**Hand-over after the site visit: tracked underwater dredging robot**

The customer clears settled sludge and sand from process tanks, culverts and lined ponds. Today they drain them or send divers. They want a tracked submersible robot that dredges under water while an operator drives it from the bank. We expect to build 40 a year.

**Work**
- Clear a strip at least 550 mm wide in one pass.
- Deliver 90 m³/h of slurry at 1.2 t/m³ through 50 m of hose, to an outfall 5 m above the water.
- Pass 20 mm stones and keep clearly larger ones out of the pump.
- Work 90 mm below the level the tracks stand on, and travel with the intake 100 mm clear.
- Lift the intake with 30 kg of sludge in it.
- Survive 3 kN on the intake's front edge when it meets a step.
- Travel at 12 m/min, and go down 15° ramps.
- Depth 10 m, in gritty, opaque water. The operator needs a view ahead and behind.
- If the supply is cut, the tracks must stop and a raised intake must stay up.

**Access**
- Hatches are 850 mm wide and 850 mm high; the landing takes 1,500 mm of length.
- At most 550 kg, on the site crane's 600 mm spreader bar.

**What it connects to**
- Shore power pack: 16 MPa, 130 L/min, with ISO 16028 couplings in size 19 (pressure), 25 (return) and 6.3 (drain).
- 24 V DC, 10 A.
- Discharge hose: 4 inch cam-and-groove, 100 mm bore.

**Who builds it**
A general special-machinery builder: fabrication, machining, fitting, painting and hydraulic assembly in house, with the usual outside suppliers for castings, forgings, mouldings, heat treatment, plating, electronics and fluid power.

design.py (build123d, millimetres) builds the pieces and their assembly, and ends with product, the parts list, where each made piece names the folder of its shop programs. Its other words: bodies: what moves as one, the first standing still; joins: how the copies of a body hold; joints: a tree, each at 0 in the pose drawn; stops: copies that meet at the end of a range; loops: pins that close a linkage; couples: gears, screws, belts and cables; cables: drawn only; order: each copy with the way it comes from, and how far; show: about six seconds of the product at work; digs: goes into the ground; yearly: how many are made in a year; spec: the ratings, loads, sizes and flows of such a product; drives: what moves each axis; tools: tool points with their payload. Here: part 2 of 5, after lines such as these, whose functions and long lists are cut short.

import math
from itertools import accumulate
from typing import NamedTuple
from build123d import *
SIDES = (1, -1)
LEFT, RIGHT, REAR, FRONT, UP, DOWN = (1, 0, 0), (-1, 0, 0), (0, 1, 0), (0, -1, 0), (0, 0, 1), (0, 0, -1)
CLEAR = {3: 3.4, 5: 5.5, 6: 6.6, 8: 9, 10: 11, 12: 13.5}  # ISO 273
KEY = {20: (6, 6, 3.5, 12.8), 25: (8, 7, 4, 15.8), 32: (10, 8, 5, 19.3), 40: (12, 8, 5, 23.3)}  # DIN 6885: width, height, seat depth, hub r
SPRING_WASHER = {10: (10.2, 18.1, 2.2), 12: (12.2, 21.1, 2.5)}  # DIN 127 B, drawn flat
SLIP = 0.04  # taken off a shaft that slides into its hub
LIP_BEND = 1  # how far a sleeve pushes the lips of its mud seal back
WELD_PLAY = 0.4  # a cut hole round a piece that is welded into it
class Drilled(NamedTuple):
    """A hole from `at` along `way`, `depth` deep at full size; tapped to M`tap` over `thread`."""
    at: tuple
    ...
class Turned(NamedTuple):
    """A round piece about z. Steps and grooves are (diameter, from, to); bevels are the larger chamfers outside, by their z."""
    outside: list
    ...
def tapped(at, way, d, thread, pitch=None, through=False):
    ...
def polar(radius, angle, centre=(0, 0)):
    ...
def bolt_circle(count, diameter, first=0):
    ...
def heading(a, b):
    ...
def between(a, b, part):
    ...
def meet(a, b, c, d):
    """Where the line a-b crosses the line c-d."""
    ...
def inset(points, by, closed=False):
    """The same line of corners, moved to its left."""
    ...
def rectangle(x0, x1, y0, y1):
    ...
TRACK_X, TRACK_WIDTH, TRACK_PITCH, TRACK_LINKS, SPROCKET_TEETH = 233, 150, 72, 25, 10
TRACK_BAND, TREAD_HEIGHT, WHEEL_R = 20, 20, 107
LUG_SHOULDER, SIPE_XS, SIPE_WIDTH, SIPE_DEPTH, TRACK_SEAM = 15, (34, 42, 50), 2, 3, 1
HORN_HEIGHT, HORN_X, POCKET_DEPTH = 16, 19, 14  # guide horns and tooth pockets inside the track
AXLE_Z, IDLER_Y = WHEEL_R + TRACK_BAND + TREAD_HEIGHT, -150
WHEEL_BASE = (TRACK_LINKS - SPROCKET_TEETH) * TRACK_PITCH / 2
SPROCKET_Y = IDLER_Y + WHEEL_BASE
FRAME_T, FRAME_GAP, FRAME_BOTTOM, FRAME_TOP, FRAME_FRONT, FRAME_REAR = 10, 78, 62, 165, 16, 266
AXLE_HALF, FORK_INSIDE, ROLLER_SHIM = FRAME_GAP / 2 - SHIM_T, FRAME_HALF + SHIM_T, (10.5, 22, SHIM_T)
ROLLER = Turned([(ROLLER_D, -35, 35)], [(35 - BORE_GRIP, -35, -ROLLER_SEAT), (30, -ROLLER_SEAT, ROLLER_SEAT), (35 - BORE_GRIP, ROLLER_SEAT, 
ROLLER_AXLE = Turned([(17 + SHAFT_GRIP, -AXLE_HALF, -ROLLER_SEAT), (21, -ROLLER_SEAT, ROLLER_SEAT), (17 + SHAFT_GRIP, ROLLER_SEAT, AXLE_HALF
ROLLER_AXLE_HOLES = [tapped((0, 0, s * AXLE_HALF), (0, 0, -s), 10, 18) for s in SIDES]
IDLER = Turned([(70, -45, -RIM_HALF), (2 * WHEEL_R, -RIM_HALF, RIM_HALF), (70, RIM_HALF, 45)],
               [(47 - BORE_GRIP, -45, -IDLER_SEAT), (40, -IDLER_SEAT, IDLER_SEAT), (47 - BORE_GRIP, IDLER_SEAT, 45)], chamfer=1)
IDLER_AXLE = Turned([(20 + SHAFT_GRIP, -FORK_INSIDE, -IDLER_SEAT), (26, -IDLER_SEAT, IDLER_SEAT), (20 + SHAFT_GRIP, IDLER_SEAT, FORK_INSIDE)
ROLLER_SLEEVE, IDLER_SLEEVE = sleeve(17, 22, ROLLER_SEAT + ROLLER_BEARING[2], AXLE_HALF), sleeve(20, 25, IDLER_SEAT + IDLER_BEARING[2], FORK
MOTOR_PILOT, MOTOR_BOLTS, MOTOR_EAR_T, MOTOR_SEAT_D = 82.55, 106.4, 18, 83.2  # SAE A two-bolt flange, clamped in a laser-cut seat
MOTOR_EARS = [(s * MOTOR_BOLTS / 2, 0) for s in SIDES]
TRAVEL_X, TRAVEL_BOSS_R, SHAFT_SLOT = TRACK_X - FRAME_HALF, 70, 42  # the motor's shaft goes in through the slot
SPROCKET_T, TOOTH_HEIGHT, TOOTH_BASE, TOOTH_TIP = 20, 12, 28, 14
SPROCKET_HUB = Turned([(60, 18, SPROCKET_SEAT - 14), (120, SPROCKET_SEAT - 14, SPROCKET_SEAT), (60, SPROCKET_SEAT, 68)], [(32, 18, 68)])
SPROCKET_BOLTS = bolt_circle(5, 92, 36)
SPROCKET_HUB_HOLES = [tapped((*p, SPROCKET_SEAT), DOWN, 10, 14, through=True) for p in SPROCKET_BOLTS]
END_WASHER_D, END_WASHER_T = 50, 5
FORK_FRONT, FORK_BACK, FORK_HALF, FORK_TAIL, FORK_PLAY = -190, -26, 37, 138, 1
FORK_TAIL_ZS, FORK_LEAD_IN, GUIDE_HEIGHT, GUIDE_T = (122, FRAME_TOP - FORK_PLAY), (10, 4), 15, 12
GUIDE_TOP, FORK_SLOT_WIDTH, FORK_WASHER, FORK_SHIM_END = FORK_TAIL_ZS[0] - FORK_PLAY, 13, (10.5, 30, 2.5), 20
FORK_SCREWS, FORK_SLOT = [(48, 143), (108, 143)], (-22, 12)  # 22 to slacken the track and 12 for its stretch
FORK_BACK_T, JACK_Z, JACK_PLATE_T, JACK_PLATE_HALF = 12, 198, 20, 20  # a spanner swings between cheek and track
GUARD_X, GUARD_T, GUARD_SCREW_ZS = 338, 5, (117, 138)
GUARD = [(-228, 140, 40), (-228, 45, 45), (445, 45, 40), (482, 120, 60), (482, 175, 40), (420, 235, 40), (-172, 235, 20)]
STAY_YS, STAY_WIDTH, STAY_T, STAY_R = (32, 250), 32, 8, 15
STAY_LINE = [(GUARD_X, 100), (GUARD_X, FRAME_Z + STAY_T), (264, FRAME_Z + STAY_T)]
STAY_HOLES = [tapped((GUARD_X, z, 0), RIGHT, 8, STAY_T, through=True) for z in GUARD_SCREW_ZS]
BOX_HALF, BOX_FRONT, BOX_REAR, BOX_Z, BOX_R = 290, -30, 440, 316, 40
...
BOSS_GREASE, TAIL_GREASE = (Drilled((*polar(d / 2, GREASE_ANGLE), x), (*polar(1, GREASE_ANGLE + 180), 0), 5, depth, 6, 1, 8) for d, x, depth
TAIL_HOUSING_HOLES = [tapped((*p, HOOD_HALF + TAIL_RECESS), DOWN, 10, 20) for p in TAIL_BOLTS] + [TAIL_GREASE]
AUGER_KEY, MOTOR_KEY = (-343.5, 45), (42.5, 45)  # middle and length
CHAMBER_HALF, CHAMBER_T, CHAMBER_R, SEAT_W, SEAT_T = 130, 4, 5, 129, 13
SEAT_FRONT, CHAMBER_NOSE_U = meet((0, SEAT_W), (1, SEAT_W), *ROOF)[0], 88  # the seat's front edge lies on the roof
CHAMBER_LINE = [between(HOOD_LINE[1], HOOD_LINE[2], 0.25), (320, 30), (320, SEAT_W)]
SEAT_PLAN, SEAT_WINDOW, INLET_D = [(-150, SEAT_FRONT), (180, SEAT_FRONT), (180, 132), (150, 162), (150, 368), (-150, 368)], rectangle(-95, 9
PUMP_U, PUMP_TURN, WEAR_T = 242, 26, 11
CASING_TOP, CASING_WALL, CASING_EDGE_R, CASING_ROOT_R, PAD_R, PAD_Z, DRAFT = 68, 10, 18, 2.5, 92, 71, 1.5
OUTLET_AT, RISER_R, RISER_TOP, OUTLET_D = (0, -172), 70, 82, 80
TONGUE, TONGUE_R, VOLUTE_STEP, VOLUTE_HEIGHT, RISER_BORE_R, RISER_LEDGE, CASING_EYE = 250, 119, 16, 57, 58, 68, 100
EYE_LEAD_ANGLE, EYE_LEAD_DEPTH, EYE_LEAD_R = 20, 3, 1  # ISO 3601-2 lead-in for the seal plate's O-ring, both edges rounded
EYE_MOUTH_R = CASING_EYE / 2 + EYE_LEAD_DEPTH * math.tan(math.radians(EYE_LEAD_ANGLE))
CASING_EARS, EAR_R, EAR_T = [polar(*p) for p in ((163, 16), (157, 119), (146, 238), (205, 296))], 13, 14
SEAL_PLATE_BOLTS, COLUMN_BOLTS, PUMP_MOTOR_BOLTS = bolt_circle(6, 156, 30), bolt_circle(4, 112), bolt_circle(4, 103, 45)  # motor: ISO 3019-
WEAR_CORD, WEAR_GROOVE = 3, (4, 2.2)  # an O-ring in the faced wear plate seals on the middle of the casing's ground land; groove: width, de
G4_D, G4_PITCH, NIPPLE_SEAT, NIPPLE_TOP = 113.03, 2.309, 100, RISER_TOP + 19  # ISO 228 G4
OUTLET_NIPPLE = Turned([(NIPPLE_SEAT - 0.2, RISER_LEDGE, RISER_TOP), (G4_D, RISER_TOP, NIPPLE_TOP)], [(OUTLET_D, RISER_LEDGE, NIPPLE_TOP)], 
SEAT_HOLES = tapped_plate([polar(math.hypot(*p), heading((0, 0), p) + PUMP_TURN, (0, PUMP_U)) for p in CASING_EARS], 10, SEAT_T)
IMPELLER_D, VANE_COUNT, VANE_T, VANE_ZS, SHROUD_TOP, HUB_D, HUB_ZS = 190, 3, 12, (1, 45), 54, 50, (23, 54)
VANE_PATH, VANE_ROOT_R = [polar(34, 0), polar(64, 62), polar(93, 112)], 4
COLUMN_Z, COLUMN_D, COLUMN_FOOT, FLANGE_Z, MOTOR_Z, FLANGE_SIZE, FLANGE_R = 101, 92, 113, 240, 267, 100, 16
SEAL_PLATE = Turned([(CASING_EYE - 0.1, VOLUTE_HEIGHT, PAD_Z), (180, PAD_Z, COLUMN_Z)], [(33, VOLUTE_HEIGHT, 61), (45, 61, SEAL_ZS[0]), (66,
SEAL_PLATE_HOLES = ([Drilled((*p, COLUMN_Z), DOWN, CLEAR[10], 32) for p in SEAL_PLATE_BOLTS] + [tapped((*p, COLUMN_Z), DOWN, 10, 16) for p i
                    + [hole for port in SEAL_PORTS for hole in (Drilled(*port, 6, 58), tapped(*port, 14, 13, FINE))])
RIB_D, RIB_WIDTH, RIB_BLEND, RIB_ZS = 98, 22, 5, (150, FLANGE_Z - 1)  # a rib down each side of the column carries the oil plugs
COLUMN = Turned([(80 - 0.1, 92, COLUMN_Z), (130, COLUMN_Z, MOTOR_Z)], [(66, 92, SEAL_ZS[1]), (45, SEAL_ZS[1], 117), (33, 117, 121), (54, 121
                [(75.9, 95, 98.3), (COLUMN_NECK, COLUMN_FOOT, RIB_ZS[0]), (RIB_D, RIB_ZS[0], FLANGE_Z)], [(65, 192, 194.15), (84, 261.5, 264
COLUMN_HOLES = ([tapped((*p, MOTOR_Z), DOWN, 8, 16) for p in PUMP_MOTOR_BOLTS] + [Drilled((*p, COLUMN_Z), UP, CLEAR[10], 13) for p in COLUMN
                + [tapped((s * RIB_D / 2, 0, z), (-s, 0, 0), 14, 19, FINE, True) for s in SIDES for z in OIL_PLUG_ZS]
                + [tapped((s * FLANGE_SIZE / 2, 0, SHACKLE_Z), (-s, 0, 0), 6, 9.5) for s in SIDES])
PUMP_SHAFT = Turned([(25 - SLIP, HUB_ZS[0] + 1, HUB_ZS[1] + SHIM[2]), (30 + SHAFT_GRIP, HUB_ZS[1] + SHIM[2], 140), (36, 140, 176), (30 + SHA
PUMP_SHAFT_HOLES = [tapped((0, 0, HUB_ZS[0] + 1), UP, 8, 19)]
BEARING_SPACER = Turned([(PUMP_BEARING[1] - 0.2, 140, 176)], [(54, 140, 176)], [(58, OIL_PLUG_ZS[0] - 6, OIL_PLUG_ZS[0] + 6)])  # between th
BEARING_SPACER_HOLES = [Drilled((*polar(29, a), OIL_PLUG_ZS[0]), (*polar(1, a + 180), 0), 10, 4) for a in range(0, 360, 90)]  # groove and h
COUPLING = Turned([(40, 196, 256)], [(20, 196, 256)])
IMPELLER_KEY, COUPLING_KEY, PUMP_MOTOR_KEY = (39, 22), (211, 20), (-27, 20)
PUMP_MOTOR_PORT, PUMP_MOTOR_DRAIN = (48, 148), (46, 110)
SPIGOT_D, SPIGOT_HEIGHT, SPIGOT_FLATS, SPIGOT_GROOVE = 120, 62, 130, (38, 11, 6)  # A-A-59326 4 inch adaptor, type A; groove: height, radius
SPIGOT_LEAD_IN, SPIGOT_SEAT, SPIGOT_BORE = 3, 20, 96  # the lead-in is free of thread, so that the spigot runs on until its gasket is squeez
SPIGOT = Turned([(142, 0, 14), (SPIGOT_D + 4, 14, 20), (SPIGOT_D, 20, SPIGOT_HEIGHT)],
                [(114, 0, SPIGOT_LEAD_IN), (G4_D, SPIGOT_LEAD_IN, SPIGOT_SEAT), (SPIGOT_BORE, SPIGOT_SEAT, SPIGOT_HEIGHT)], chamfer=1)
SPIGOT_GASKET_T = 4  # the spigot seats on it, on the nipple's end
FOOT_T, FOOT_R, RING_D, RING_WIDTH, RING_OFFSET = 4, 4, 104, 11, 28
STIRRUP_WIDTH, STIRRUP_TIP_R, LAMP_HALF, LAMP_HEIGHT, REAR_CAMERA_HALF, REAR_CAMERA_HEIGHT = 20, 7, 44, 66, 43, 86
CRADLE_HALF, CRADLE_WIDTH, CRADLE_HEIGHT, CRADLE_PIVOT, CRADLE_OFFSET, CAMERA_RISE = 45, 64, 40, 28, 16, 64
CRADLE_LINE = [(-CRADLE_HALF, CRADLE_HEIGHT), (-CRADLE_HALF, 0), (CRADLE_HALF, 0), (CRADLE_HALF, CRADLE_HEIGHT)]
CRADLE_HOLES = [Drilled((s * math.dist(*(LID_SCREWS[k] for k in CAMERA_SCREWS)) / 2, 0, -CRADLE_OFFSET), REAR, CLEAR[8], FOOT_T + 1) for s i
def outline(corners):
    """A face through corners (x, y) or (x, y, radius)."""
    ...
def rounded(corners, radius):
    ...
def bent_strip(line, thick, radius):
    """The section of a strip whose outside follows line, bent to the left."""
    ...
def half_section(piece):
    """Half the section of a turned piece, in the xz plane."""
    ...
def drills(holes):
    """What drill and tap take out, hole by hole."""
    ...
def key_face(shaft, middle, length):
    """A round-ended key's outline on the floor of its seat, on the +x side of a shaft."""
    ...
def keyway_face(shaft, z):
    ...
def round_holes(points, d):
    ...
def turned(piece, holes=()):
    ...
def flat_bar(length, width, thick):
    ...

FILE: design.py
def make_tie_tube():
    with BuildPart() as part:
        with BuildSketch():
            RectangleRounded(TIE_SIZE, TIE_SIZE, 2 * TIE_WALL)
            RectangleRounded(TIE_SIZE - 2 * TIE_WALL, TIE_SIZE - 2 * TIE_WALL, TIE_WALL, mode=Mode.SUBTRACT)
        extrude(amount=TRAVEL_X, both=True)
    return part.part


def make_guard_stay():
    with BuildPart() as part:
        extrude(bent_strip(STAY_LINE, STAY_T, STAY_R), STAY_WIDTH / 2, both=True)
        add(drills(STAY_HOLES), mode=Mode.SUBTRACT)
    return part.part


def make_track_guard():
    with BuildPart() as part:
        with BuildSketch():
            add(outline(GUARD))
            add(round_holes([(y, z) for y in STAY_YS for z in GUARD_SCREW_ZS], CLEAR[8]), mode=Mode.SUBTRACT)
        extrude(amount=GUARD_T)
    return part.part


def make_fork_cheek():
    (low, high), (run, rise) = FORK_TAIL_ZS, FORK_LEAD_IN
    tip = [(FORK_TAIL - run, low, 5), (FORK_TAIL, low + rise, 5), (FORK_TAIL, high - rise, 5), (FORK_TAIL - run, high, 5)]
    with BuildPart() as part:
        with BuildSketch():
            add(outline([(FORK_FRONT, AXLE_Z - FORK_HALF, 14), (FORK_BACK + 4, AXLE_Z - FORK_HALF, 3), (FORK_BACK + 16, low, 5), *tip,
                         (FORK_BACK - 16, high, 5), (FORK_BACK - 36, AXLE_Z + FORK_HALF, 5), (FORK_FRONT, AXLE_Z + FORK_HALF, 14)]))
            add(round_holes([(IDLER_Y, AXLE_Z)], 12.5), mode=Mode.SUBTRACT)
            with Locations(*[(y + sum(FORK_SLOT) / 2, z) for y, z in FORK_SCREWS]):
                SlotCenterToCenter(FORK_SLOT[1] - FORK_SLOT[0], FORK_SLOT_WIDTH, mode=Mode.SUBTRACT)
        extrude(amount=FRAME_T)
    return part.part


def make_fork_back():
    half = [(FORK_INSIDE, FORK_TAIL_ZS[0]), (FORK_INSIDE, FORK_TAIL_ZS[1] + 6), (JACK_PLATE_HALF, JACK_Z + 16, 10)]
    with BuildPart() as part:
        extrude(outline(half + [(-x, *rest) for x, *rest in half[::-1]]), FORK_BACK_T)
    return part.part


def make_idler():
    return turned(IDLER)


def make_idler_axle():
    return turned(IDLER_AXLE)


def make_idler_sleeve():
    return turned(IDLER_SLEEVE)


def make_roller_sleeve():
    return turned(ROLLER_SLEEVE)


def make_roller():
    return turned(ROLLER)


def make_roller_axle():
    return turned(ROLLER_AXLE, ROLLER_AXLE_HOLES)


def make_track_sprocket():
    tooth = [(WHEEL_R - 12, -TOOTH_BASE / 2 - 6), (WHEEL_R + TOOTH_HEIGHT, -TOOTH_TIP / 2, 3), (WHEEL_R + TOOTH_HEIGHT, TOOTH_TIP / 2, 3), (WHEEL_R - 12, TOOTH_BASE / 2 + 6)]
    with BuildPart() as part:
        with BuildSketch():
            Circle(WHEEL_R)
            with PolarLocations(0, SPROCKET_TEETH):
                add(outline(tooth))
            Circle((SPROCKET_HUB.outside[-1][0] + WELD_PLAY) / 2, mode=Mode.SUBTRACT)
            add(round_holes(SPROCKET_BOLTS, CLEAR[10]), mode=Mode.SUBTRACT)
        extrude(amount=SPROCKET_T)
    return part.part


def make_sprocket_hub():
    d, z0, z1 = SPROCKET_HUB.bore[0]
    with BuildPart() as part:
        revolve(half_section(SPROCKET_HUB), Axis.Z)
        extrude(keyway_face(d, z0), z1 - z0, mode=Mode.SUBTRACT)
        add(drills(SPROCKET_HUB_HOLES), mode=Mode.SUBTRACT)
    return part.part


def make_end_washer():
    with BuildPart() as part:
        with BuildSketch():
            Circle(END_WASHER_D / 2)
            Circle(CLEAR[8] / 2, mode=Mode.SUBTRACT)
        extrude(amount=END_WASHER_T)
    return part.part


# ================================================================ valve box
def make_floor():
    with BuildPart() as part:
        with BuildSketch():
            add(outline(rounded(BOX_PLAN, BOX_R)))
            add(round_holes(DECK_SCREWS, 12.5), mode=Mode.SUBTRACT)
            add(round_holes(FLOOR_PORTS, SOCKET_SIZES["small"][0] + WELD_PLAY), mode=Mode.SUBTRACT)
        extrude(amount=FLOOR_T)
        add(drills(FLOOR_HOLES), mode=Mode.SUBTRACT)
    return part.part


def box_wall(line, thick, ports, holes):
    with BuildPart() as part:
        extrude(Plane.XY.offset(FLOOR_Z) * bent_strip(line, thick, BOX_R - thick), RIM_Z - FLOOR_Z)
        for x, z, size in ports.values():
            with Locations(Plane((x, line[1][1], z), z_dir=REAR)):
                Cylinder((SOCKET_SIZES[size][0] + WELD_PLAY) / 2, 4 * thick, mode=Mode.SUBTRACT)
        add(drills(holes), mode=Mode.SUBTRACT)
    return part.part


def make_front_wall():
    return box_wall(FRONT_WALL_LINE, WALL_T, FRONT_PORTS, FRONT_WALL_HOLES)


def make_rear_wall():
    return box_wall(REAR_WALL_LINE, REAR_WALL_T, REAR_PORTS, REAR_WALL_HOLES)


def rim_face():
    return outline(rounded(BOX_PLAN, LID_R)).cut(outline(rounded(inset(BOX_PLAN, RIM_WIDTH, closed=True), 15)))


def make_box_rim():
    with BuildPart() as part:
        extrude(rim_face(), RIM_T)
        add(drills(RIM_HOLES), mode=Mode.SUBTRACT)
    return part.part


def pierced(face, points, d, thick):
    with BuildPart() as part:
        with BuildSketch():
            add(face)
            add(round_holes(points, d), mode=Mode.SUBTRACT)
        extrude(amount=thick)
    return part.part


def make_lid_gasket():
    return pierced(rim_face(), LID_SCREWS, CLEAR[8], GASKET_T)


def make_lid():
    return pierced(outline(rounded(BOX_PLAN, LID_R)), LID_SCREWS, CLEAR[8], LID_T)


def bracket(eye):
    upper, lower = polar(TOP_LOBE_R, 200, BASE_PIN), polar(PIVOT_LOBE_R, 150, PIVOT)
    keel = polar(PIVOT_LOBE_R, 268, PIVOT)
    with BuildPart() as part:
        with BuildSketch():
            with BuildLine():
                ThreePointArc(polar(TOP_LOBE_R, 40, BASE_PIN), polar(TOP_LOBE_R, 120, BASE_PIN), upper)
                ThreePointArc(upper, BRACKET_WAIST, lower)
                ThreePointArc(lower, polar(PIVOT_LOBE_R, 210, PIVOT), keel)
                Polyline(keel, (BOX_FRONT, BRACKET_BOTTOM), (BOX_FRONT, BRACKET_TOP), (BRACKET_CAP_FRONT, BRACKET_TOP))
                TangentArc((BRACKET_CAP_FRONT, BRACKET_TOP), polar(TOP_LOBE_R, 40, BASE_PIN), tangent=(-1, 0))
            make_face()
            if eye:
                add(outline([(EYE_AT[0] - EYE_R - 14, BRACKET_TOP - 1), (EYE_AT[0] + EYE_R + 14, BRACKET_TOP - 1), (EYE_AT[0] + EYE_R, BRACKET_TOP + 6, 8),
                             (EYE_AT[0] + EYE_R, EYE_AT[1] + EYE_R, EYE_R), (EYE_AT[0] - EYE_R, EYE_AT[1] + EYE_R, EYE_R), (EYE_AT[0] - EYE_R, BRACKET_TOP + 6, 8)]))
                add(round_holes([EYE_AT], EYE_HOLE), mode=Mode.SUBTRACT)
            add(outline(CHEVRON), mode=Mode.SUBTRACT)
            add(round_holes([BASE_PIN, PIVOT], PIN_HOLE), mode=Mode.SUBTRACT)
        extrude(amount=BRACKET_T)
    return part.part


def make_outer_bracket():
    return bracket(eye=True)


def make_inner_bracket():
    return bracket(eye=False)


def make_pin_boss():
    return pierced(round_holes([(0, 0)], PIN_BOSS_D)[0], [(0, 0)], PIN_HOLE, PIN_BOSS_T)


def make_bracket_cap():
    return flat_bar(BOX_FRONT - BRACKET_CAP_FRONT, BRACKET_GAP, BRACKET_CAP_T)


def make_rear_eye():
    y, z = REAR_EYE_AT
    face = outline([(BOX_REAR, z - 55), (y + EYE_R, z - EYE_R + 4, 22), (y + EYE_R, z + EYE_R - 2, 22), (BOX_REAR, z + EYE_R - 2)])
    return pierced(face, [REAR_EYE_AT], EYE_HOLE, BRACKET_T)


def make_small_socket():
    return turned(SOCKETS["small"])


def make_large_socket():
    return turned(SOCKETS["large"])


def make_main_socket():
    return turned(SOCKETS["main"])


def make_valve_plate():
    with BuildPart() as part:
        with BuildSketch():
            add(outline(rounded(VALVE_PLATE_HALF + [(-x, y) for x, y in VALVE_PLATE_HALF[::-1]], 10)))
            add(round_holes(DECK_SCREWS[2::3], 24), mode=Mode.SUBTRACT)
        extrude(amount=VALVE_PLATE_T)
        add(drills(VALVE_PLATE_HOLES), mode=Mode.SUBTRACT)
    return part.part


def make_manifold():
    with BuildPart() as part:
        Box(*MANIFOLD_SIZE, align=(Align.CENTER, Align.CENTER, Align.MIN))
        add(drills(manifold_holes()), mode=Mode.SUBTRACT)
    return part.part


def make_tray():
    with BuildPart() as part:
        with BuildSketch():
            RectangleRounded(*TRAY_SIZE[:2], 6)
            add(round_holes(TRAY_POSTS, CLEAR[6]), mode=Mode.SUBTRACT)
        extrude(amount=TRAY_SIZE[2])
        add(drills(TRAY_HOLES), mode=Mode.SUBTRACT)
    return part.part


def socket_pegs(x, y, way, poles):
    """Where a socket's pegs snap into the board; the one with an odd number of poles is a Micro-Fit."""
    row = polar(-PEG_SETBACKS[poles % 2], way, (x, y))
    return [polar(s * (poles / 2 - 1) * POLE_PITCH / 2, way + 90, row) for s in SIDES] if poles > 4 else [row]


def make_driver_board():
    length, width, thick = BOARD_SIZE
    with BuildPart() as part:
        with BuildSketch():
            Rectangle(length, width)
            add(round_holes(BOARD_SCREWS, BOARD_HOLE), mode=Mode.SUBTRACT)
            add(round_holes([peg for socket in TERMINALS.values() for peg in socket_pegs(*socket)], PEG_D), mode=Mode.SUBTRACT)
        extrude(amount=thick)
    return part.part


def make_ring_foot():
    with BuildPart() as part:
        with BuildSketch():
            Circle(RING_D / 2)
            Circle(RING_D / 2 - RING_WIDTH, mode=Mode.SUBTRACT)
            Rectangle(RING_D - RING_WIDTH, STIRRUP_WIDTH + 4)
            Rectangle(STIRRUP_WIDTH + 4, RING_D - RING_WIDTH)
            add(round_holes([(0, RING_OFFSET)], CLEAR[8]), mode=Mode.SUBTRACT)
        extrude(amount=FOOT_T)
    return part.part


def stirrup_line(span, height):
    return [(-span, height + STIRRUP_TIP_R), (-span, 0), (span, 0), (span, height + STIRRUP_TIP_R)]

def stirrup(span, height):
    half, top = STIRRUP_WIDTH / 2, height + STIRRUP_TIP_R
    leg = [(-1, -half), (12, -half), (top, -STIRRUP_TIP_R, 6), (top, STIRRUP_TIP_R, 6), (12, half), (-1, half)]
    with BuildPart() as part:
        extrude(bent_strip(stirrup_line(span, height), FOOT_T, FOOT_R), half, both=True)
        extrude(Plane.YZ * outline(leg).cut(*round_holes([(height, 0)], CLEAR[6])), span + 1, both=True, mode=Mode.INTERSECT)
    return part.part


def make_lamp_stirrup():
    return stirrup(LAMP_HALF, LAMP_HEIGHT)


def make_camera_stirrup():
    return stirrup(REAR_CAMERA_HALF, REAR_CAMERA_HEIGHT)


def make_camera_cradle():
    half = CRADLE_WIDTH / 2
    cheek = [(-1, -half), (12, -half), (CRADLE_HEIGHT, -half + 16, 8), (CRADLE_HEIGHT, half - 16, 8), (12, half), (-1, half)]
    with BuildPart() as part:
        extrude(bent_strip(CRADLE_LINE, FOOT_T, FOOT_R), half, both=True)
        extrude(Plane.YZ * outline(cheek).cut(*round_holes([(CRADLE_PIVOT, 0)], CLEAR[6])), CRADLE_HALF + 1, both=True, mode=Mode.INTERSECT)
        add(drills(CRADLE_HOLES), mode=Mode.SUBTRACT)
    return part.part


# ================================================================ hood
def hood_side():
    lip, *bends, brow = HOOD_LINE
    return outline([lip, *rounded(bends, SHELL_R + SHELL_T), brow, (brow[0], lip[1], HOOD_NOSE_R)])


def case_face(by=0):
    return outline(rounded(inset(CASE_PLAN, by, closed=True), CASE_R + CASE_T))


def make_hood_shell():
    low, high = meet((0, SUCTION_WS[0]), (1, SUCTION_WS[0]), *HOOD_LINE[1:3]), meet((0, SUCTION_WS[1]), (1, SUCTION_WS[1]), *HOOD_LINE[2:4])
    edge = [low, HOOD_LINE[2], high]
    with BuildPart() as part:
        extrude(bent_strip(HOOD_LINE, SHELL_T, SHELL_R), HOOD_HALF, both=True)
        extrude(outline(inset(edge, -5) + inset(edge, SHELL_T + 5)[::-1]), SUCTION_HALF, both=True, mode=Mode.SUBTRACT)
        add(drills(SHELL_HOLES), mode=Mode.SUBTRACT)
    return part.part


def slot_face(centre, way, reach, d):
    """A slot d wide along way, its ends so far from centre."""
    return Pos(*centre) * Rot(0, 0, way) * outline(rounded(rectangle(min(reach) - d / 2, max(reach) + d / 2, -d / 2, d / 2), d / 2))


def make_right_wall():
    with BuildPart() as part:
        with BuildSketch():
            add([hood_side(), case_face()])
            Circle((BOSS_D + WELD_PLAY) / 2, mode=Mode.SUBTRACT)
            add(slot_face(AUGER_MOTOR_AT, CHAIN_SLOPE, SLIDE_TRAVEL, SLIDE_HOLE), mode=Mode.SUBTRACT)
        extrude(amount=RIGHT_WALL_T)
        add(drills(RIGHT_WALL_HOLES), mode=Mode.SUBTRACT)
    return part.part


def slide_face():
    return outline(rounded(SLIDE_PLAN, 20)).cut(*round_holes([(0, 0)], SLIDE_HOLE), *[slot_face(p, SLIDE_WAY + 180, SLIDE_TRAVEL, CLEAR[12]) for p in SLIDE_STUDS]).face()


def make_motor_slide():
    (seat, sunk), (outside, depth) = PILOT_SEAT, SLIDE_GROOVE
    with BuildPart() as part:
        extrude(slide_face(), SLIDE_T, dir=UP)
        Cylinder(seat / 2, 2 * sunk, mode=Mode.SUBTRACT)
        for z in (sunk, SLIDE_T - depth):
            revolve(Plane.XZ * outline(rectangle(SLIDE_RING[0] / 2, outside / 2, z, z + depth)), Axis.Z, mode=Mode.SUBTRACT)
        add(drills(SLIDE_HOLES), mode=Mode.SUBTRACT)
    return part.part


def make_end_rim():
    line = [between(HOOD_LINE[0], HOOD_LINE[1], 0.3), *HOOD_LINE[1:4], between(*ROOF, 0.96)]
    outer, inner = inset(line, SHELL_T), inset(line, SHELL_T + END_RIM_WIDTH)
    with BuildPart() as part:
        extrude(outline([outer[0], *rounded(outer[1:-1], SHELL_R + 1), outer[-1], *rounded(inner[::-1], 8)]), END_RIM_T)
        add(drills(END_RIM_HOLES), mode=Mode.SUBTRACT)
        extrude(round_holes(END_DOWELS, DOWEL_D), END_RIM_T, dir=UP, mode=Mode.SUBTRACT)
    return part.part


def end_plate_face():
    return hood_side().cut(*round_holes(END_SCREWS, CLEAR[12]), *round_holes(TAIL_BOLTS, CLEAR[10])).face()


def make_end_plate():
    with BuildPart() as part:
        extrude(end_plate_face(), END_PLATE_T, dir=UP)
        extrude(round_holes([(0, 0)], TAIL_D), TAIL_RECESS, dir=UP, mode=Mode.SUBTRACT)
        extrude(round_holes(END_DOWELS, DOWEL_D), DOWEL_OUT + 1, dir=UP, mode=Mode.SUBTRACT)
    return part.part


def screen_row(leg, row):
    count = SCREEN_COLUMNS - (row + leg // 2) % 2
    return [Drilled(*on_screen(leg, SCREEN_ROWS[leg][row], (k - (count - 1) / 2) * SCREEN_PITCH), SCREEN_HOLE_D, SCREEN_T + 1) for k in range(count)]


def make_screen():
    holes = [Drilled(*on_screen(*screw), CLEAR[8], SCREEN_T + 1) for screw in SCREEN_SCREWS]
    holes += [hole for leg, rows in SCREEN_ROWS.items() for row in range(len(rows)) for hole in screen_row(leg, row)]
    with BuildPart() as part:
        extrude(bent_strip(SCREEN_LINE, SCREEN_T, SCREEN_R), SCREEN_HALF, both=True)
        add(drills(holes), mode=Mode.SUBTRACT)
    return part.part


def case_band(line, holes=()):
    with BuildPart() as part:
        extrude(bent_strip(line, CASE_T, CASE_R), CASE_DEPTH)
        if holes:
            add(drills(holes), mode=Mode.SUBTRACT)
    return part.part


def make_case_front():
    return case_band(CASE_FRONT_LINE)


def make_case_back():
    return case_band(CASE_BACK_LINE, CASE_BACK_HOLES)


def make_case_rim():
    with BuildPart() as part:
        extrude(case_face().cut(case_face(CASE_RIM_WIDTH)), CASE_RIM_T)
        add(drills(CASE_RIM_HOLES), mode=Mode.SUBTRACT)
    return part.part


def make_cover_gasket():
    return pierced(case_face().cut(case_face(CASE_RIM_WIDTH)), COVER_SCREWS, CLEAR[8], GASKET_T)


def make_chain_cover():
    return pierced(case_face(), COVER_SCREWS, CLEAR[8], COVER_T)


def make_arm_side():
    face = outline([ARM_ON_ROOF, (*HOOD_LINE[3], SHELL_R + SHELL_T), ARM_ON_BACK, (*ARM_LOWER, 3), (*ARM_UPPER, ARM_R + ARM_T)])
    return pierced(face, [HOOD_PIVOT], SLEEVE_D + WELD_PLAY, ARM_T)


def make_arm_top():
    with BuildPart() as part:
        extrude(bent_strip(ARM_TOP_LINE, ARM_T, ARM_R), ARM_WIDTH / 2 - ARM_T, both=True)
    return part.part


def make_arm_floor():
    return flat_bar(math.dist(ARM_ON_BACK, ARM_LOWER) - ARM_FLOOR_SHORT, ARM_WIDTH - 2 * ARM_T, ARM_T)


def make_arm_sleeve():
    return turned(ARM_SLEEVE)


def make_lug():
    front, back = polar(LUG_R, LUG_SLOPE + 90, HOOD_ROD_PIN), polar(LUG_R, -35, HOOD_ROD_PIN)
    tail = inset(ROOF, -LUG_TAIL)
    heel, corner = meet((LUG_HEEL_U, 0), (LUG_HEEL_U, 1), *tail), meet(*inset([ARM_ON_ROOF, ARM_UPPER], LUG_TIP_T), *tail)
    rise, tip = (polar(LUG_TIP_R * math.tan(math.radians(LUG_TIE_MITRE / 2)), way, corner) for way in (ROOF_SLOPE + 180, ARM_TOP_SLOPE))
    with BuildPart() as part:
        with BuildSketch():
            with BuildLine():
                Line(heel, rise)
                TangentArc(rise, tip, tangent=polar(1, ROOF_SLOPE))
                Polyline(tip, polar(LUG_TIP_T, ARM_TOP_SLOPE - 90, tip), ARM_ON_ROOF, LUG_TOE, front)
                ThreePointArc(front, polar(LUG_R, 60, HOOD_ROD_PIN), back)
                sweep_in = TangentArc(heel, LUG_THROAT, tangent=polar(-1, ROOF_SLOPE))
                TangentArc(LUG_THROAT, back, tangent=sweep_in % 1)
            make_face()
            add(round_holes([HOOD_ROD_PIN], PIN_HOLE), mode=Mode.SUBTRACT)
        extrude(amount=LUG_T)
    return part.part


def make_lug_web():
    return flat_bar(LUG_WEB_LENGTH, LUG_GAP, LUG_WEB_T)


def make_lug_tie():
    """Its mitred end lies on the arm's top."""
    tip = polar(LUG_TIE_HEIGHT / math.sin(math.radians(LUG_TIE_MITRE)), LUG_TIE_MITRE)
    with BuildPart() as part:
        extrude(outline([(-LUG_TIE_LENGTH, 0), (0, 0), tip, (-LUG_TIE_LENGTH, LUG_TIE_HEIGHT)]), LUG_GAP / 2, both=True)
    return part.part


def make_chamber_side():
    start, knee, top = CHAMBER_LINE
    nose = (CHAMBER_NOSE_U, SEAT_W), meet((CHAMBER_NOSE_U, 0), (CHAMBER_NOSE_U, 1), *ROOF)
    with BuildPart() as part:
        extrude(outline([start, (*knee, CHAMBER_R + CHAMBER_T), top, *nose, *rounded([HOOD_LINE[3], HOOD_LINE[2]], SHELL_R + SHELL_T)]), CHAMBER_T)
    return part.part


def make_chamber_floor():
    with BuildPart() as part:
        extrude(bent_strip(chamber_floor_line(), CHAMBER_T, CHAMBER_R), CHAMBER_HALF, both=True)
    return part.part


def chamber_floor_line():
    start, knee, top = CHAMBER_LINE
    return [polar(CHAMBER_T, heading(start, knee), start), knee, top]


def make_pump_seat():
    with BuildPart() as part:
        with BuildSketch():
            add(outline(rounded(SEAT_PLAN, 15)))
            add(outline(rounded(SEAT_WINDOW, 45)), mode=Mode.SUBTRACT)
        extrude(amount=SEAT_T)
        add(drills(SEAT_HOLES), mode=Mode.SUBTRACT)
    return part.part


def make_bearing_boss():
    return turned(BEARING_BOSS, [BOSS_GREASE])


def make_tail_housing():
    return turned(TAIL_HOUSING, TAIL_HOUSING_HOLES)


# ================================================================ auger and its chain drive
def make_auger_tube():
    return turned(AUGER_TUBE)


def make_drive_stub():
    with BuildPart() as part:
        revolve(half_section(DRIVE_STUB), Axis.Z)
        extrude(key_face(40, *AUGER_KEY), KEY[40][1], mode=Mode.SUBTRACT)
        add(drills(DRIVE_STUB_HOLES), mode=Mode.SUBTRACT)
    return part.part


def make_tail_stub():
    return turned(TAIL_STUB)


def make_drive_sleeve():
    return turned(DRIVE_SLEEVE)


def make_tail_sleeve():
    return turned(TAIL_SLEEVE)


def flight_half_height(r):
    """Half the flight's thickness, measured along the axis: it is steeper near the tube."""
    return FLIGHT_T / 2 * math.hypot(1, FLIGHT_PITCH / (2 * math.pi * r))


def flight(left_handed):
    radii = [TUBE_D / 2 + FLIGHT_GAP, 42, 58, 78, AUGER_D / 2]
    with BuildPart() as part:
        with BuildSketch(Plane.XZ):
            with BuildLine():
                top, bottom = (Spline([(r, s * flight_half_height(r)) for r in radii]) for s in SIDES)
                Line(top @ 0, bottom @ 0)
                Line(top @ 1, bottom @ 1)
            make_face()
        with BuildLine():
            Helix(FLIGHT_PITCH, FLIGHT_PITCH * FLIGHT_TURN / 360, radii[2], lefthand=left_handed)
        sweep(is_frenet=True)
    return part.part


def make_left_flight():
    return flight(left_handed=False)


def make_right_flight():
    return flight(left_handed=True)


def make_paddle():
    return flat_bar((AUGER_D - TUBE_D) / 2, 2 * PADDLE_HALF, PADDLE_T)


def pitch_radius(teeth):
    return CHAIN_PITCH / 2 / math.sin(math.pi / teeth)


def chain_wheel_face(teeth):
    """ISO 606 teeth: a seat for each roller, and flanks struck from the next seat."""
    seat, edges = CHAIN_ROLLER / 2 + 0.1, []
    for k in range(teeth):
        here, there = (polar(pitch_radius(teeth), 360 * j / teeth) for j in (k, k + 1))
        chord, flank = heading(here, there), CHAIN_PITCH - seat
        rise, fall = [polar(flank, chord + 180 + a, there) for a in (0, 12, 24)], [polar(flank, chord - a, here) for a in (24, 12, 0)]
        root = [polar(seat, chord + 180 - 360 / teeth, here), polar(pitch_radius(teeth) - seat, 360 * k / teeth), rise[0]]
        edges += [Edge.make_three_point_arc(*root), Edge.make_three_point_arc(*rise), Edge.make_line(rise[-1], fall[0]), Edge.make_three_point_arc(*fall)]
    return Face(Wire(edges))


def chain_wheel_blank(teeth, bore, nose_d, hub_d, z0, z1):
    """z = 0 is the inner face of the teeth; the nose bears on the bearing's inner ring or the motor's shaft."""
    nose = CHAIN_X - CASE_X + 1
    return Turned([(nose_d, z0, nose), (hub_d, nose, 0), (round(2 * pitch_radius(teeth) + 14), 0, CHAIN_TOOTH), (hub_d, CHAIN_TOOTH, z1)], [(bore, z0, z1)])


AUGER_WHEEL = chain_wheel_blank(AUGER_TEETH, 40, 52, 62, CHAIN_X - DRIVE_BEARING_X, CHAIN_X - DRIVE_STUB.outside[0][1] + 1)
MOTOR_WHEEL = chain_wheel_blank(MOTOR_TEETH, 32, 44, 54, CHAIN_X - AUGER_MOTOR_X + AUGER_MOTOR["shoulder"], CHAIN_X - AUGER_MOTOR_X + AUGER_MOTOR["reach"] + 1)


def chain_wheel(blank, teeth):
    d, z0, z1 = blank.bore[0]
    with BuildPart() as part:
        revolve(half_section(blank), Axis.Z)
        extrude(Plane.XY.offset(z0) * chain_wheel_face(teeth), z1 - z0, dir=UP, mode=Mode.INTERSECT)
        extrude(keyway_face(d, z0), z1 - z0, mode=Mode.SUBTRACT)
    return part.part


def make_auger_sprocket():
    return chain_wheel(AUGER_WHEEL, AUGER_TEETH)


def make_motor_sprocket():
    return chain_wheel(MOTOR_WHEEL, MOTOR_TEETH)


# ================================================================ cylinders
def make_cylinder_base():
    d, z0, _ = CYLINDER_BASE.outside[0]
    with BuildPart() as part:
        revolve(half_section(CYLINDER_BASE), Axis.Z)
        for s in SIDES:
            extrude(Plane.XZ * outline(rectangle(s * BASE_WIDTH / 2, s * d, z0, BASE_FLATS_TO)), d, both=True, mode=Mode.SUBTRACT)
        Cylinder(BUSH_D / 2, d, rotation=(0, 90, 0), mode=Mode.SUBTRACT)
    return part.part


def make_barrel():
    return turned(BARREL, BARREL_HOLES)


def cone_depth(d):
    """How far down a port's cone it is d across."""
    return (PORT_CONE - d) / 2 / math.tan(math.radians(30))


def make_port_boss():
    with BuildPart() as part:
        revolve(half_section(PORT_BOSS), Axis.Z)
        revolve(lathe_face([(0, PORT_BOSS_HEIGHT - cone_depth(0)), (PORT_CONE / 2, PORT_BOSS_HEIGHT), (0, PORT_BOSS_HEIGHT)]), Axis.Z, mode=Mode.SUBTRACT)
        with Locations((0, 0, -CYLINDER_D / 2)):
            Cylinder(CYLINDER_D / 2, CYLINDER_D, rotation=(0, 90, 0), mode=Mode.SUBTRACT)
    return part.part


def make_cylinder_gland():
    return turned(GLAND, GLAND_HOLES)


def make_piston():
    return turned(PISTON)


def make_piston_rod():
    return turned(ROD)


def rod_eye_face():
    with BuildSketch() as sketch:
        Circle(ROD_EYE_R)
        Rectangle(EYE_NECK, ROD_D + 2, align=(Align.MIN, Align.CENTER))
        fillet(sketch.vertices().filter_by(lambda v: 1 < v.X < ROD_EYE_R - 1), 10)
    return sketch.sketch.face()


def make_rod_eye():
    with BuildPart() as part:
        extrude(rod_eye_face(), ROD_EYE_WIDTH / 2, both=True)
        Hole(BUSH_D / 2)
    return part.part


# ================================================================ pump
def scroll(wall, riser, blend):
    """The plan of the casing or of its room: two arcs from the tongue, and a straight into the outlet."""
    first, second = (polar(VOLUTE_STEP / 2, TONGUE + a) for a in (180, 0))
    r1, r2 = (TONGUE_R + wall + k * VOLUTE_STEP for k in (0.5, 1.5))
    apart = math.dist(first, OUTLET_AT)
    tip = polar(r1, heading(first, OUTLET_AT) - math.degrees(math.acos((r1 ** 2 + apart ** 2 - riser ** 2) / (2 * r1 * apart))), first)
    leave = heading(second, OUTLET_AT) + math.degrees(math.acos((r2 - riser) / math.dist(second, OUTLET_AT)))
    with BuildSketch() as sketch:
        with BuildLine():
            ThreePointArc(tip, polar(riser, TONGUE, OUTLET_AT), polar(riser, leave, OUTLET_AT))
            Line(polar(riser, leave, OUTLET_AT), polar(r2, leave, second))
            ThreePointArc(*(polar(r2, a, second) for a in (leave, TONGUE - 225, TONGUE - 180)))
            ThreePointArc(polar(r1, TONGUE - 180, first), polar(r1, TONGUE - 90, first), tip)
        make_face()
        fillet(sketch.vertices().sort_by_distance(tip)[0], blend)
    return sketch.sketch.face()


def casing_plan():
    return scroll(CASING_WALL, RISER_R, 20)


def ear_faces():
    return [slot_face(p, heading(p, (0, 0)), (0, 2 * EAR_R), 2 * EAR_R) for p in CASING_EARS]


def casing_foot():
    return casing_plan().fuse(*ear_faces()).clean().face()


def cone(centre, radius, z0, z1, edge=0):
    """A drafted boss, radius at its foot."""
    top = radius - (z1 - z0) * math.tan(math.radians(DRAFT))
    return Solid.revolve(Plane.XZ * outline([(0, z0), (radius, z0), (top, z1, edge), (0, z1)]), 360, Axis.Z).moved(Location(centre))


def casing_skin(stock=0):
    with BuildPart() as part:
        extrude(casing_plan(), CASING_TOP, dir=UP, taper=DRAFT)
        fillet(part.edges().group_by(Axis.Z)[-1], CASING_EDGE_R)
        ears = [Solid.extrude_taper(face, (0, 0, EAR_T), DRAFT) for face in ear_faces()]
        for boss in (cone(OUTLET_AT, RISER_R - 0.5, 0, RISER_TOP + stock), ears, cone((0, 0), PAD_R, CASING_TOP - 1, PAD_Z + stock)):
            add(boss)
            fillet([root for root in part.edges(Select.NEW) if root.center().Z > 1], CASING_ROOT_R)
    return part.part


def casing_room_plan():
    return scroll(0, RISER_BORE_R, 7)


def casing_room():
    with BuildPart() as part:
        extrude(casing_room_plan(), VOLUTE_HEIGHT, dir=UP, taper=DRAFT)
        fillet(part.edges().group_by(Axis.Z)[-1], 8)
        add(cone(OUTLET_AT, RISER_BORE_R + 0.5, 0, RISER_LEDGE, 2))
    return part.part


CASING_BASE_HOLES = [Drilled((*p, 0), UP, CLEAR[10], EAR_T + 1) for p in CASING_EARS]
CASING_TOP_HOLES = [tapped((*p, PAD_Z), DOWN, 10, PAD_Z - VOLUTE_HEIGHT, through=True) for p in SEAL_PLATE_BOLTS]


def eye_section():
    """Half the casing's eye with its lead-in, in the xz plane."""
    bore, beyond = CASING_EYE / 2, EYE_MOUTH_R + 2 * EYE_LEAD_R
    return Plane.XZ * outline([(0, 0), (bore, 0), (bore, PAD_Z - EYE_LEAD_DEPTH, EYE_LEAD_R), (EYE_MOUTH_R, PAD_Z, EYE_LEAD_R), (beyond, PAD_Z), (beyond, RISER_TOP), (0, RISER_TOP)])


def make_pump_casing():
    with BuildPart() as part:
        add(casing_skin())
        add(casing_room(), mode=Mode.SUBTRACT)
        revolve(eye_section(), Axis.Z, mode=Mode.SUBTRACT)
        extrude(round_holes([OUTLET_AT], NIPPLE_SEAT), RISER_TOP, dir=UP, mode=Mode.SUBTRACT)
        add(drills(CASING_BASE_HOLES + CASING_TOP_HOLES), mode=Mode.SUBTRACT)
    return part.part


def land_middle(aside=0):
    """The plan inside the middle of the casing's land, or inside a line so far outside it."""
    return scroll(CASING_WALL / 2 + aside, (RISER_R + RISER_BORE_R) / 2 + aside, 12 - aside)


def wear_plate_face():
    return casing_foot().cut(*round_holes([(0, 0)], INLET_D)).face()


WEAR_HOLES = [Drilled((*p, WEAR_T), DOWN, CLEAR[10], WEAR_T + 1) for p in CASING_EARS]


def make_wear_plate():
    width, depth = WEAR_GROOVE
    with BuildPart() as part:
        extrude(wear_plate_face(), WEAR_T, dir=UP)
        extrude(Plane.XY.offset(WEAR_T) * land_middle(width / 2).cut(land_middle(-width / 2)), depth, dir=DOWN, mode=Mode.SUBTRACT)
        add(drills(WEAR_HOLES), mode=Mode.SUBTRACT)
    return part.part


def make_outlet_nipple():
    return turned(OUTLET_NIPPLE)

def shrouded_vanes(bottom):
    """Backswept vanes, thicker toward the shroud and filleted into it; the shroud is larger than it stays."""
    with BuildPart() as part:
        extrude(Plane.XY.offset(VANE_ZS[1]) * round_holes([(0, 0)], IMPELLER_D + 30)[0], SHROUD_TOP - VANE_ZS[1])
        for k in range(VANE_COUNT):
            for z in (bottom, VANE_ZS[1]):
                with BuildSketch(Plane.XY.offset(z).rotated((0, 0, 360 * k / VANE_COUNT))):
                    SlotArc(Edge.make_three_point_arc(*VANE_PATH), VANE_T + 2 * (z - VANE_ZS[0]) * math.tan(math.radians(DRAFT)))
            loft(ruled=True)
        underside = part.faces().filter_by(Plane.XY).sort_by(Axis.Z)[-2]
        fillet([edge for root in underside.inner_wires() for edge in root.edges()], VANE_ROOT_R)
    return part.part


def impeller_hub(bottom):
    """The hub below the shroud, as cast."""
    return Plane.XZ * outline([(0, bottom), (HUB_D / 2 - 1, bottom), (HUB_D / 2, VANE_ZS[1], 3), (HUB_D / 2 + 8, VANE_ZS[1]), (0, VANE_ZS[1] + 1)])


IMPELLER_BACK = Turned([(IMPELLER_D, VANE_ZS[0], SHROUD_TOP)], [(25, *HUB_ZS)])


def make_impeller():
    with BuildPart() as part:
        add(shrouded_vanes(VANE_ZS[0]))
        revolve(impeller_hub(HUB_ZS[0]), Axis.Z)
        revolve(half_section(IMPELLER_BACK._replace(bore=[])), Axis.Z, mode=Mode.INTERSECT)
        extrude(round_holes([(0, 0)], 25), HUB_ZS[1], dir=UP, mode=Mode.SUBTRACT)
        extrude(keyway_face(25, 0), HUB_ZS[1], mode=Mode.SUBTRACT)
    return part.part


def make_seal_plate():
    return turned(SEAL_PLATE, SEAL_PLATE_HOLES)


def flange_face():
    return outline(rounded(rectangle(-FLANGE_SIZE / 2, FLANGE_SIZE / 2, -FLANGE_SIZE / 2, FLANGE_SIZE / 2), FLANGE_R))


RIB_FOOT = math.degrees(math.asin((RIB_WIDTH / 2 + RIB_BLEND) / (COLUMN_D / 2 + RIB_BLEND)))


def between_ribs():
    """What is taken off the column's +y side, from one rib's blend to the other's."""
    with BuildPart() as part:
        with BuildSketch(Plane.XY.offset(RIB_ZS[0] - RIB_BLEND)):
            SlotArc(Edge.make_three_point_arc(*(polar(COLUMN_D / 2 + RIB_BLEND, a) for a in (RIB_FOOT, 90, 180 - RIB_FOOT))), 2 * RIB_BLEND)
        extrude(amount=RIB_ZS[1] - RIB_ZS[0] + RIB_BLEND, dir=UP)
        fillet(part.edges().group_by(Axis.Z)[-1], RIB_BLEND - 0.02)
    return part.part


def make_column():
    waist = between_ribs()
    with BuildPart() as part:
        revolve(half_section(COLUMN), Axis.Z)
        with PolarLocations(0, 2):
            add(waist, mode=Mode.SUBTRACT)
        extrude(Plane.XY.offset(FLANGE_Z) * round_holes([(0, 0)], 2 * FLANGE_SIZE)[0].cut(flange_face()), MOTOR_Z - FLANGE_Z, dir=UP, mode=Mode.SUBTRACT)
        add(drills(COLUMN_HOLES), mode=Mode.SUBTRACT)
    return part.part


def make_pump_shaft():
    with BuildPart() as part:
        revolve(half_section(PUMP_SHAFT), Axis.Z)
        extrude(key_face(25, *IMPELLER_KEY), KEY[25][1], mode=Mode.SUBTRACT)
        extrude(key_face(20, *COUPLING_KEY), KEY[20][1], mode=Mode.SUBTRACT)
        add(drills(PUMP_SHAFT_HOLES), mode=Mode.SUBTRACT)
    return part.part


def make_bearing_spacer():
    return turned(BEARING_SPACER, BEARING_SPACER_HOLES)


def make_coupling():
    d, z0, z1 = COUPLING.bore[0]
    with BuildPart() as part:
        revolve(half_section(COUPLING), Axis.Z)
        extrude(keyway_face(d, z0), z1 - z0, mode=Mode.SUBTRACT)
    return part.part


def spigot_octagon():
    return outline(bolt_circle(8, SPIGOT_FLATS / math.cos(math.pi / 8), 22.5))


def make_spigot():
    height, radius, depth = SPIGOT_GROOVE
    with BuildPart() as part:
        revolve(half_section(SPIGOT), Axis.Z)
        with Locations((0, 0, height)):
            Torus(SPIGOT_D / 2 - depth + radius, radius, mode=Mode.SUBTRACT)
        extrude(spigot_octagon(), SPIGOT_HEIGHT, mode=Mode.INTERSECT)
    return part.part


def make_spigot_gasket():
    return pierced(round_holes([(0, 0)], 109)[0], [(0, 0)], SPIGOT_BORE, SPIGOT_GASKET_T)


# ================================================================ bought parts
HEXAGON = {6: (10, 4), 8: (13, 5.3), 10: (16, 6.4), 12: (18, 7.5), 16: (24, 10), 20: (30, 12.5)}  # ISO 4017: flats, head height
CAP_HEAD = {3: (5.5, 2.5), 5: (8.5, 4), 6: (10, 5), 8: (13, 6), 10: (16, 8), 12: (18, 10)}  # ISO 4762: head, key
LOCK_NUT = {8: (6.8, 9.5), 12: (10.8, 14.4), 20: (18, 24)}  # ISO 7040: hexagon, overall


def lathe_face(points):
    return Plane.XZ * outline(points)


def hexagon(flats, z0, z1):
    """A hexagon with its corners chamfered."""
    r, drop = flats / 2, min(0.06 * flats, (z1 - z0) / 3)
    with BuildPart() as part:
        with BuildSketch(Plane.XY.offset(z0)):
            RegularPolygon(r, 6, major_radius=False)
        extrude(amount=z1 - z0)
        revolve(lathe_face([(0, z0), (0.98 * r, z0), (1.17 * r, z0 + drop), (1.17 * r, z1 - drop), (0.98 * r, z1), (0, z1)]), Axis.Z, mode=Mode.INTERSECT)
    return part.part


def rod(d, z0, z1, at=(0, 0)):
    return Solid.make_cylinder(d / 2, z1 - z0, Plane((*at, z0)))


def shank(d, length):
    return [(d / 2, 0), (d / 2, 0.6 - length), (d / 2 - 0.6, -length), (0, -length)]


def socket_head(head, key, top, depth):
    with BuildPart() as part:
        revolve(lathe_face(head), Axis.Z)
        with BuildSketch(Plane.XY.offset(top)):
            RegularPolygon(key / 2, 6, major_radius=False)
        extrude(amount=-depth, mode=Mode.SUBTRACT)
    return part.part


def cap_screw(d, length):
    head, key = CAP_HEAD[d]
    return socket_head([(0, d), (head / 2 - d / 10, d), (head / 2, 0.9 * d), (head / 2, 0), *shank(d, length)], key, d, 0.55 * d)


def button_screw(d, length):
    return socket_head([(0, 0.55 * d), (0.5 * d, 0.55 * d, 0.5 * d), (0.875 * d, 0.12 * d), (0.875 * d, 0), *shank(d, length)], 0.625 * d, 0.55 * d, 0.33 * d)


def set_screw(d, length):
    return socket_head([(0, 0), *shank(d, length)], d / 2, 0, 0.6 * d)


def port_plug(d, proud):
    return socket_head([(0, proud), (d / 2 - 0.6, proud), (d / 2, proud - 0.6), *shank(d, 10)[1:]], d / 2 - 1, proud, 6)


def hex_screw(d, length):
    with BuildPart() as part:
        add(hexagon(HEXAGON[d][0], 0, HEXAGON[d][1]))
        revolve(lathe_face([(0, 0), *shank(d, length)]), Axis.Z)
    return part.part


def nut(d, height, overall=0):
    with BuildPart() as part:
        add(hexagon(HEXAGON[d][0], 0, height))
        if overall:
            revolve(lathe_face([(0, height), (0.47 * HEXAGON[d][0], height), (0.47 * HEXAGON[d][0], overall, d / 10), (0, overall)]), Axis.Z)
        add(rod(d, 0, overall or height), mode=Mode.SUBTRACT)
    return part.part


def ring(bore, outside, width, z=0):
    with BuildPart() as part:
        revolve(lathe_face(rectangle(bore / 2, outside / 2, z, z + width)), Axis.Z)
    return part.part


def spring_washer(d):
    bore, outside, thick = SPRING_WASHER[d]
    with BuildPart() as part:
        revolve(lathe_face(rounded(rectangle(bore / 2, outside / 2, 0, thick), 0.4)), Axis.Z, 352)
    return part.part


def chamfered_ring(bore, outside, width):
    return turned(Turned([(outside, 0, width)], [(bore, 0, width)]))


def inner_ring(bore, outside, width):
    return chamfered_ring(bore, bore + 0.32 * (outside - bore), width)


def outer_ring(bore, outside, width):
    return chamfered_ring(bore + 0.32 * (outside - bore) + 0.6, outside, width)


def aligning_inner(bore, outside, width):
    """A self-aligning bearing's inner ring, with the room that its two rows of rollers sweep."""
    with BuildPart() as part:
        add(ring(bore + 2, outside, width - 2, 1))
        with Locations((0, 0, width / 2)):
            Sphere(raceway_radius(bore, outside) - 0.02, mode=Mode.INTERSECT)
        add(inner_ring(bore, outside, width))
    return part.part


def aligning_outer(bore, outside, width):
    with BuildPart() as part:
        add(outer_ring(bore, outside, width))
        with Locations((0, 0, width / 2)):
            Sphere(raceway_radius(bore, outside), mode=Mode.SUBTRACT)
    return part.part


def raceway_radius(bore, outside):
    return outside / 2 - 0.13 * (outside - bore)


def mud_seal(bore, outside, width):
    """Three lips, which face the slurry at +z. They are drawn as moulded, before the sleeve bends them back."""
    r, tip = bore / 2, bore / 2 - LIP_BEND
    lips = [p for z in (width - 0.5, width - 2.5, width - 4.5) for p in ((tip, z), (tip, z - 0.7), (r + 1.5, z - 1.6))]
    with BuildPart() as part:
        revolve(lathe_face([(r + 1.5, 0), (outside / 2, 0, 0.6), (outside / 2, width), (outside / 2 - 2, width), (outside / 2 - 2, 2.5), (r + 3, 2.5), (r + 3, width - 0.5), *lips]), Axis.Z)
    return part.part


def make_wiper():
    (d, z0, z1), heel, tip = WIPER_GROOVE, ROD_D / 2 + 0.6, (ROD_D - SEAL_SQUEEZE) / 2
    top = z0 + WIPER_HEIGHT
    with BuildPart() as part:
        revolve(lathe_face([(heel, z0), (d / 2, z0), (d / 2, z1), (WIPER_RELIEF / 2 - 0.3, z1), (tip + 1.2, top), (tip, top), (tip, top - 0.7), (heel, z1)]), Axis.Z)
    return part.part


def sealing_cap(d, width):
    with BuildPart() as part:
        revolve(lathe_face([(0, width - 2), (d / 2 - 2, width - 2), (d / 2 - 2, 0), (d / 2, 0, 0.6), (d / 2, width), (0, width)]), Axis.Z)
    return part.part


def make_grease_nipple():
    with BuildPart() as part:
        add(hexagon(7, 0, 3))
        revolve(lathe_face([(0, 10), (1.5, 10), (3.25, 7.5, 1.5), (2.2, 5.5), (2.8, 3), *shank(6, 5.5)]), Axis.Z)
    return part.part


def pin(d, z0, z1):
    return turned(Turned([(d, z0, z1)]))


def o_ring(bore, cord):
    with BuildPart() as part:
        Torus((bore + cord) / 2, cord / 2)
    return part.part


def make_wear_plate_o_ring():
    with BuildPart() as part:
        add(swept(WEAR_CORD, land_middle().outer_wire()))
    return part.part


def circlip(groove, width, thick):
    with BuildPart() as part:
        revolve(lathe_face(rectangle(groove / 2 - width, groove / 2, 0, thick)), Axis.Z, 335)
    return part.part


def parallel_key(shaft, middle, length):
    with BuildPart() as part:
        extrude(key_face(shaft, middle, length), KEY[shaft][1])
    return part.part


def standoff(d, flats, height, stud):
    with BuildPart() as part:
        add(hexagon(flats, 0, height))
        revolve(lathe_face([(0, 0), *shank(d, stud)]), Axis.Z)
        add(rod(d, height - 2.2 * d, height), mode=Mode.SUBTRACT)
    return part.part


def track_place(run):
    """A frame on the track's inner face, so far along its pitch line from the top of the sprocket; z points outward."""
    half_turn = SPROCKET_TEETH * TRACK_PITCH / 2
    lap, run = divmod(run, half_turn + WHEEL_BASE)
    angle = 90 - 180 * (lap + min(run / half_turn, 1))
    y = (SPROCKET_Y, IDLER_Y)[int(lap) % 2] + (1 if lap % 2 else -1) * max(run - half_turn, 0)
    return Plane((0, *polar(WHEEL_R, angle, (y, AXLE_Z))), x_dir=LEFT, z_dir=(0, *polar(1, angle)))


def wedge(foot, z0, top, z1):
    return Solid.make_loft([outline(rectangle(*r)).outer_wire().moved(Location((0, 0, z))) for r, z in ((foot, z0), (top, z1))], ruled=True)


def tread_lug(s):
    """A siped bar with a ribbed shoulder, and a toe at its inner end."""
    edge, crown = TRACK_WIDTH / 2, TRACK_BAND + TREAD_HEIGHT
    across = lambda *xs: sorted(s * x for x in xs)
    flute = [(edge - LUG_SHOULDER - SIPE_DEPTH, crown + 1), (edge - SIPE_DEPTH, TRACK_BAND + 1), (edge, TRACK_BAND + 1), (edge, crown + 1)]
    with BuildPart() as part:
        add(wedge((*across(12, edge), -20, 20), TRACK_BAND - 3, (*across(19, edge - LUG_SHOULDER), -9, 9), crown))
        add(wedge((*across(7, 38), -36, 0), TRACK_BAND - 7, (*across(17, 28), -26, -1), crown - 3))
        with Locations(*[(s * x, 0, crown) for x in SIPE_XS]):
            Box(SIPE_WIDTH, TRACK_PITCH, 2 * SIPE_DEPTH, mode=Mode.SUBTRACT)
        for t in SIDES:
            extrude(Plane.XZ.offset(3.5 * t) * outline([(s * x, z) for x, z in flute]), SIPE_WIDTH / 2, both=True, mode=Mode.SUBTRACT)
    return part.part


def make_track():
    lugs = [tread_lug(s) for s in SIDES]
    horn = wedge((-6, 6, -14, 14), 2, (-5, 4, -6, 6), -HORN_HEIGHT)
    pocket = wedge((-12, 12, -20, 20), -3, (-12, 12, -11, 11), POCKET_DEPTH)
    with BuildPart() as part:
        for thick, half in ((TRACK_BAND, TRACK_WIDTH / 2), (TRACK_BAND + TRACK_SEAM, TRACK_SEAM)):  # the band, and the mould's seam round its middle
            with BuildSketch(Plane.YZ):
                with Locations((IDLER_Y + WHEEL_BASE / 2, AXLE_Z)):
                    SlotCenterToCenter(WHEEL_BASE, 2 * (WHEEL_R + thick))
                    SlotCenterToCenter(WHEEL_BASE, 2 * WHEEL_R, mode=Mode.SUBTRACT)
            extrude(amount=half, both=True)
        links = [k * TRACK_PITCH for k in range(TRACK_LINKS)]
        add([track_place(run + TRACK_PITCH * (0.25 + k / 2)) * lug for run in links for k, lug in enumerate(lugs)]
            + [track_place(run) * Pos(s * HORN_X, 0) * Rot(0, 0, 90 - 90 * s) * horn for run in links for s in SIDES])
        add([track_place(run + TRACK_PITCH / 2) * pocket for run in links], mode=Mode.SUBTRACT)
    return part.part


def port_face(motor):
    return motor["d"] / 2 + 2


def orbital_motor_holes(motor):
    return [port_hole((x, port_face(motor), z), FRONT, MOTOR_HOSE.port) for x, z in motor["ports"]]


def motor_flange_face():
    return outline([(-88, 0, 14), (0, -55, 46), (88, 0, 14), (0, 55, 46)]).cut(*round_holes(MOTOR_EARS, CLEAR[12])).face()


def orbital_motor(motor):
    """Flange face at z = 0, the ports on the +y side, seven bolts and the drain plug on the end cover."""
    r, end = motor["d"] / 2, -motor["length"]
    seams = [p for z in (end + 38, end + 30, end + 20) for p in ((r, z + 0.5), (r - 0.6, z), (r, z - 0.5))]
    xs, zs = zip(*motor["ports"])
    with BuildPart() as part:
        revolve(lathe_face([(0, 6), (MOTOR_PILOT / 2, 6), (MOTOR_PILOT / 2, 0), (36, 0), (36, -58), (44, end + 80), (r, end + 66, 4), *seams, (r, end, 4), (0, end)]), Axis.Z)
        extrude(motor_flange_face(), MOTOR_EAR_T, dir=DOWN)
        extrude(Plane.XY.offset(min(zs) - 15) * outline(rectangle(min(xs) - 15, max(xs) + 15, 0, port_face(motor))), max(zs) - min(zs) + 30)
        for bolt in bolt_circle(7, motor["d"] - 26, 12):
            add([Pos(*bolt) * hexagon(14, end - 9, end - 1), rod(17, end - 1.5, end, bolt)])
        add(socket_head([(0, end), (11, end), (11, end - 8, 1), (0, end - 8)], 6, end - 3, 6))
        add(drills(orbital_motor_holes(motor)) + [rod(40.4, -20, 6)], mode=Mode.SUBTRACT)
    return part.part


def orbital_motor_shaft(motor, key):
    with BuildPart() as part:
        add([rod(40, -19.8, motor["shoulder"]), rod(motor["shaft"] - SLIP, 0, motor["reach"])])
        extrude(key_face(motor["shaft"], *key), KEY[motor["shaft"]][1], mode=Mode.SUBTRACT)
        add(drills([tapped((0, 0, motor["reach"]), DOWN, 8, 17)]), mode=Mode.SUBTRACT)
    return part.part


PUMP_MOTOR_HOLES = ([port_hole((s * PUMP_MOTOR_PORT[0], 0, PUMP_MOTOR_PORT[1]), (-s, 0, 0), "large") for s in SIDES]
                    + [port_hole((0, -PUMP_MOTOR_DRAIN[0], PUMP_MOTOR_DRAIN[1]), REAR, "small")])
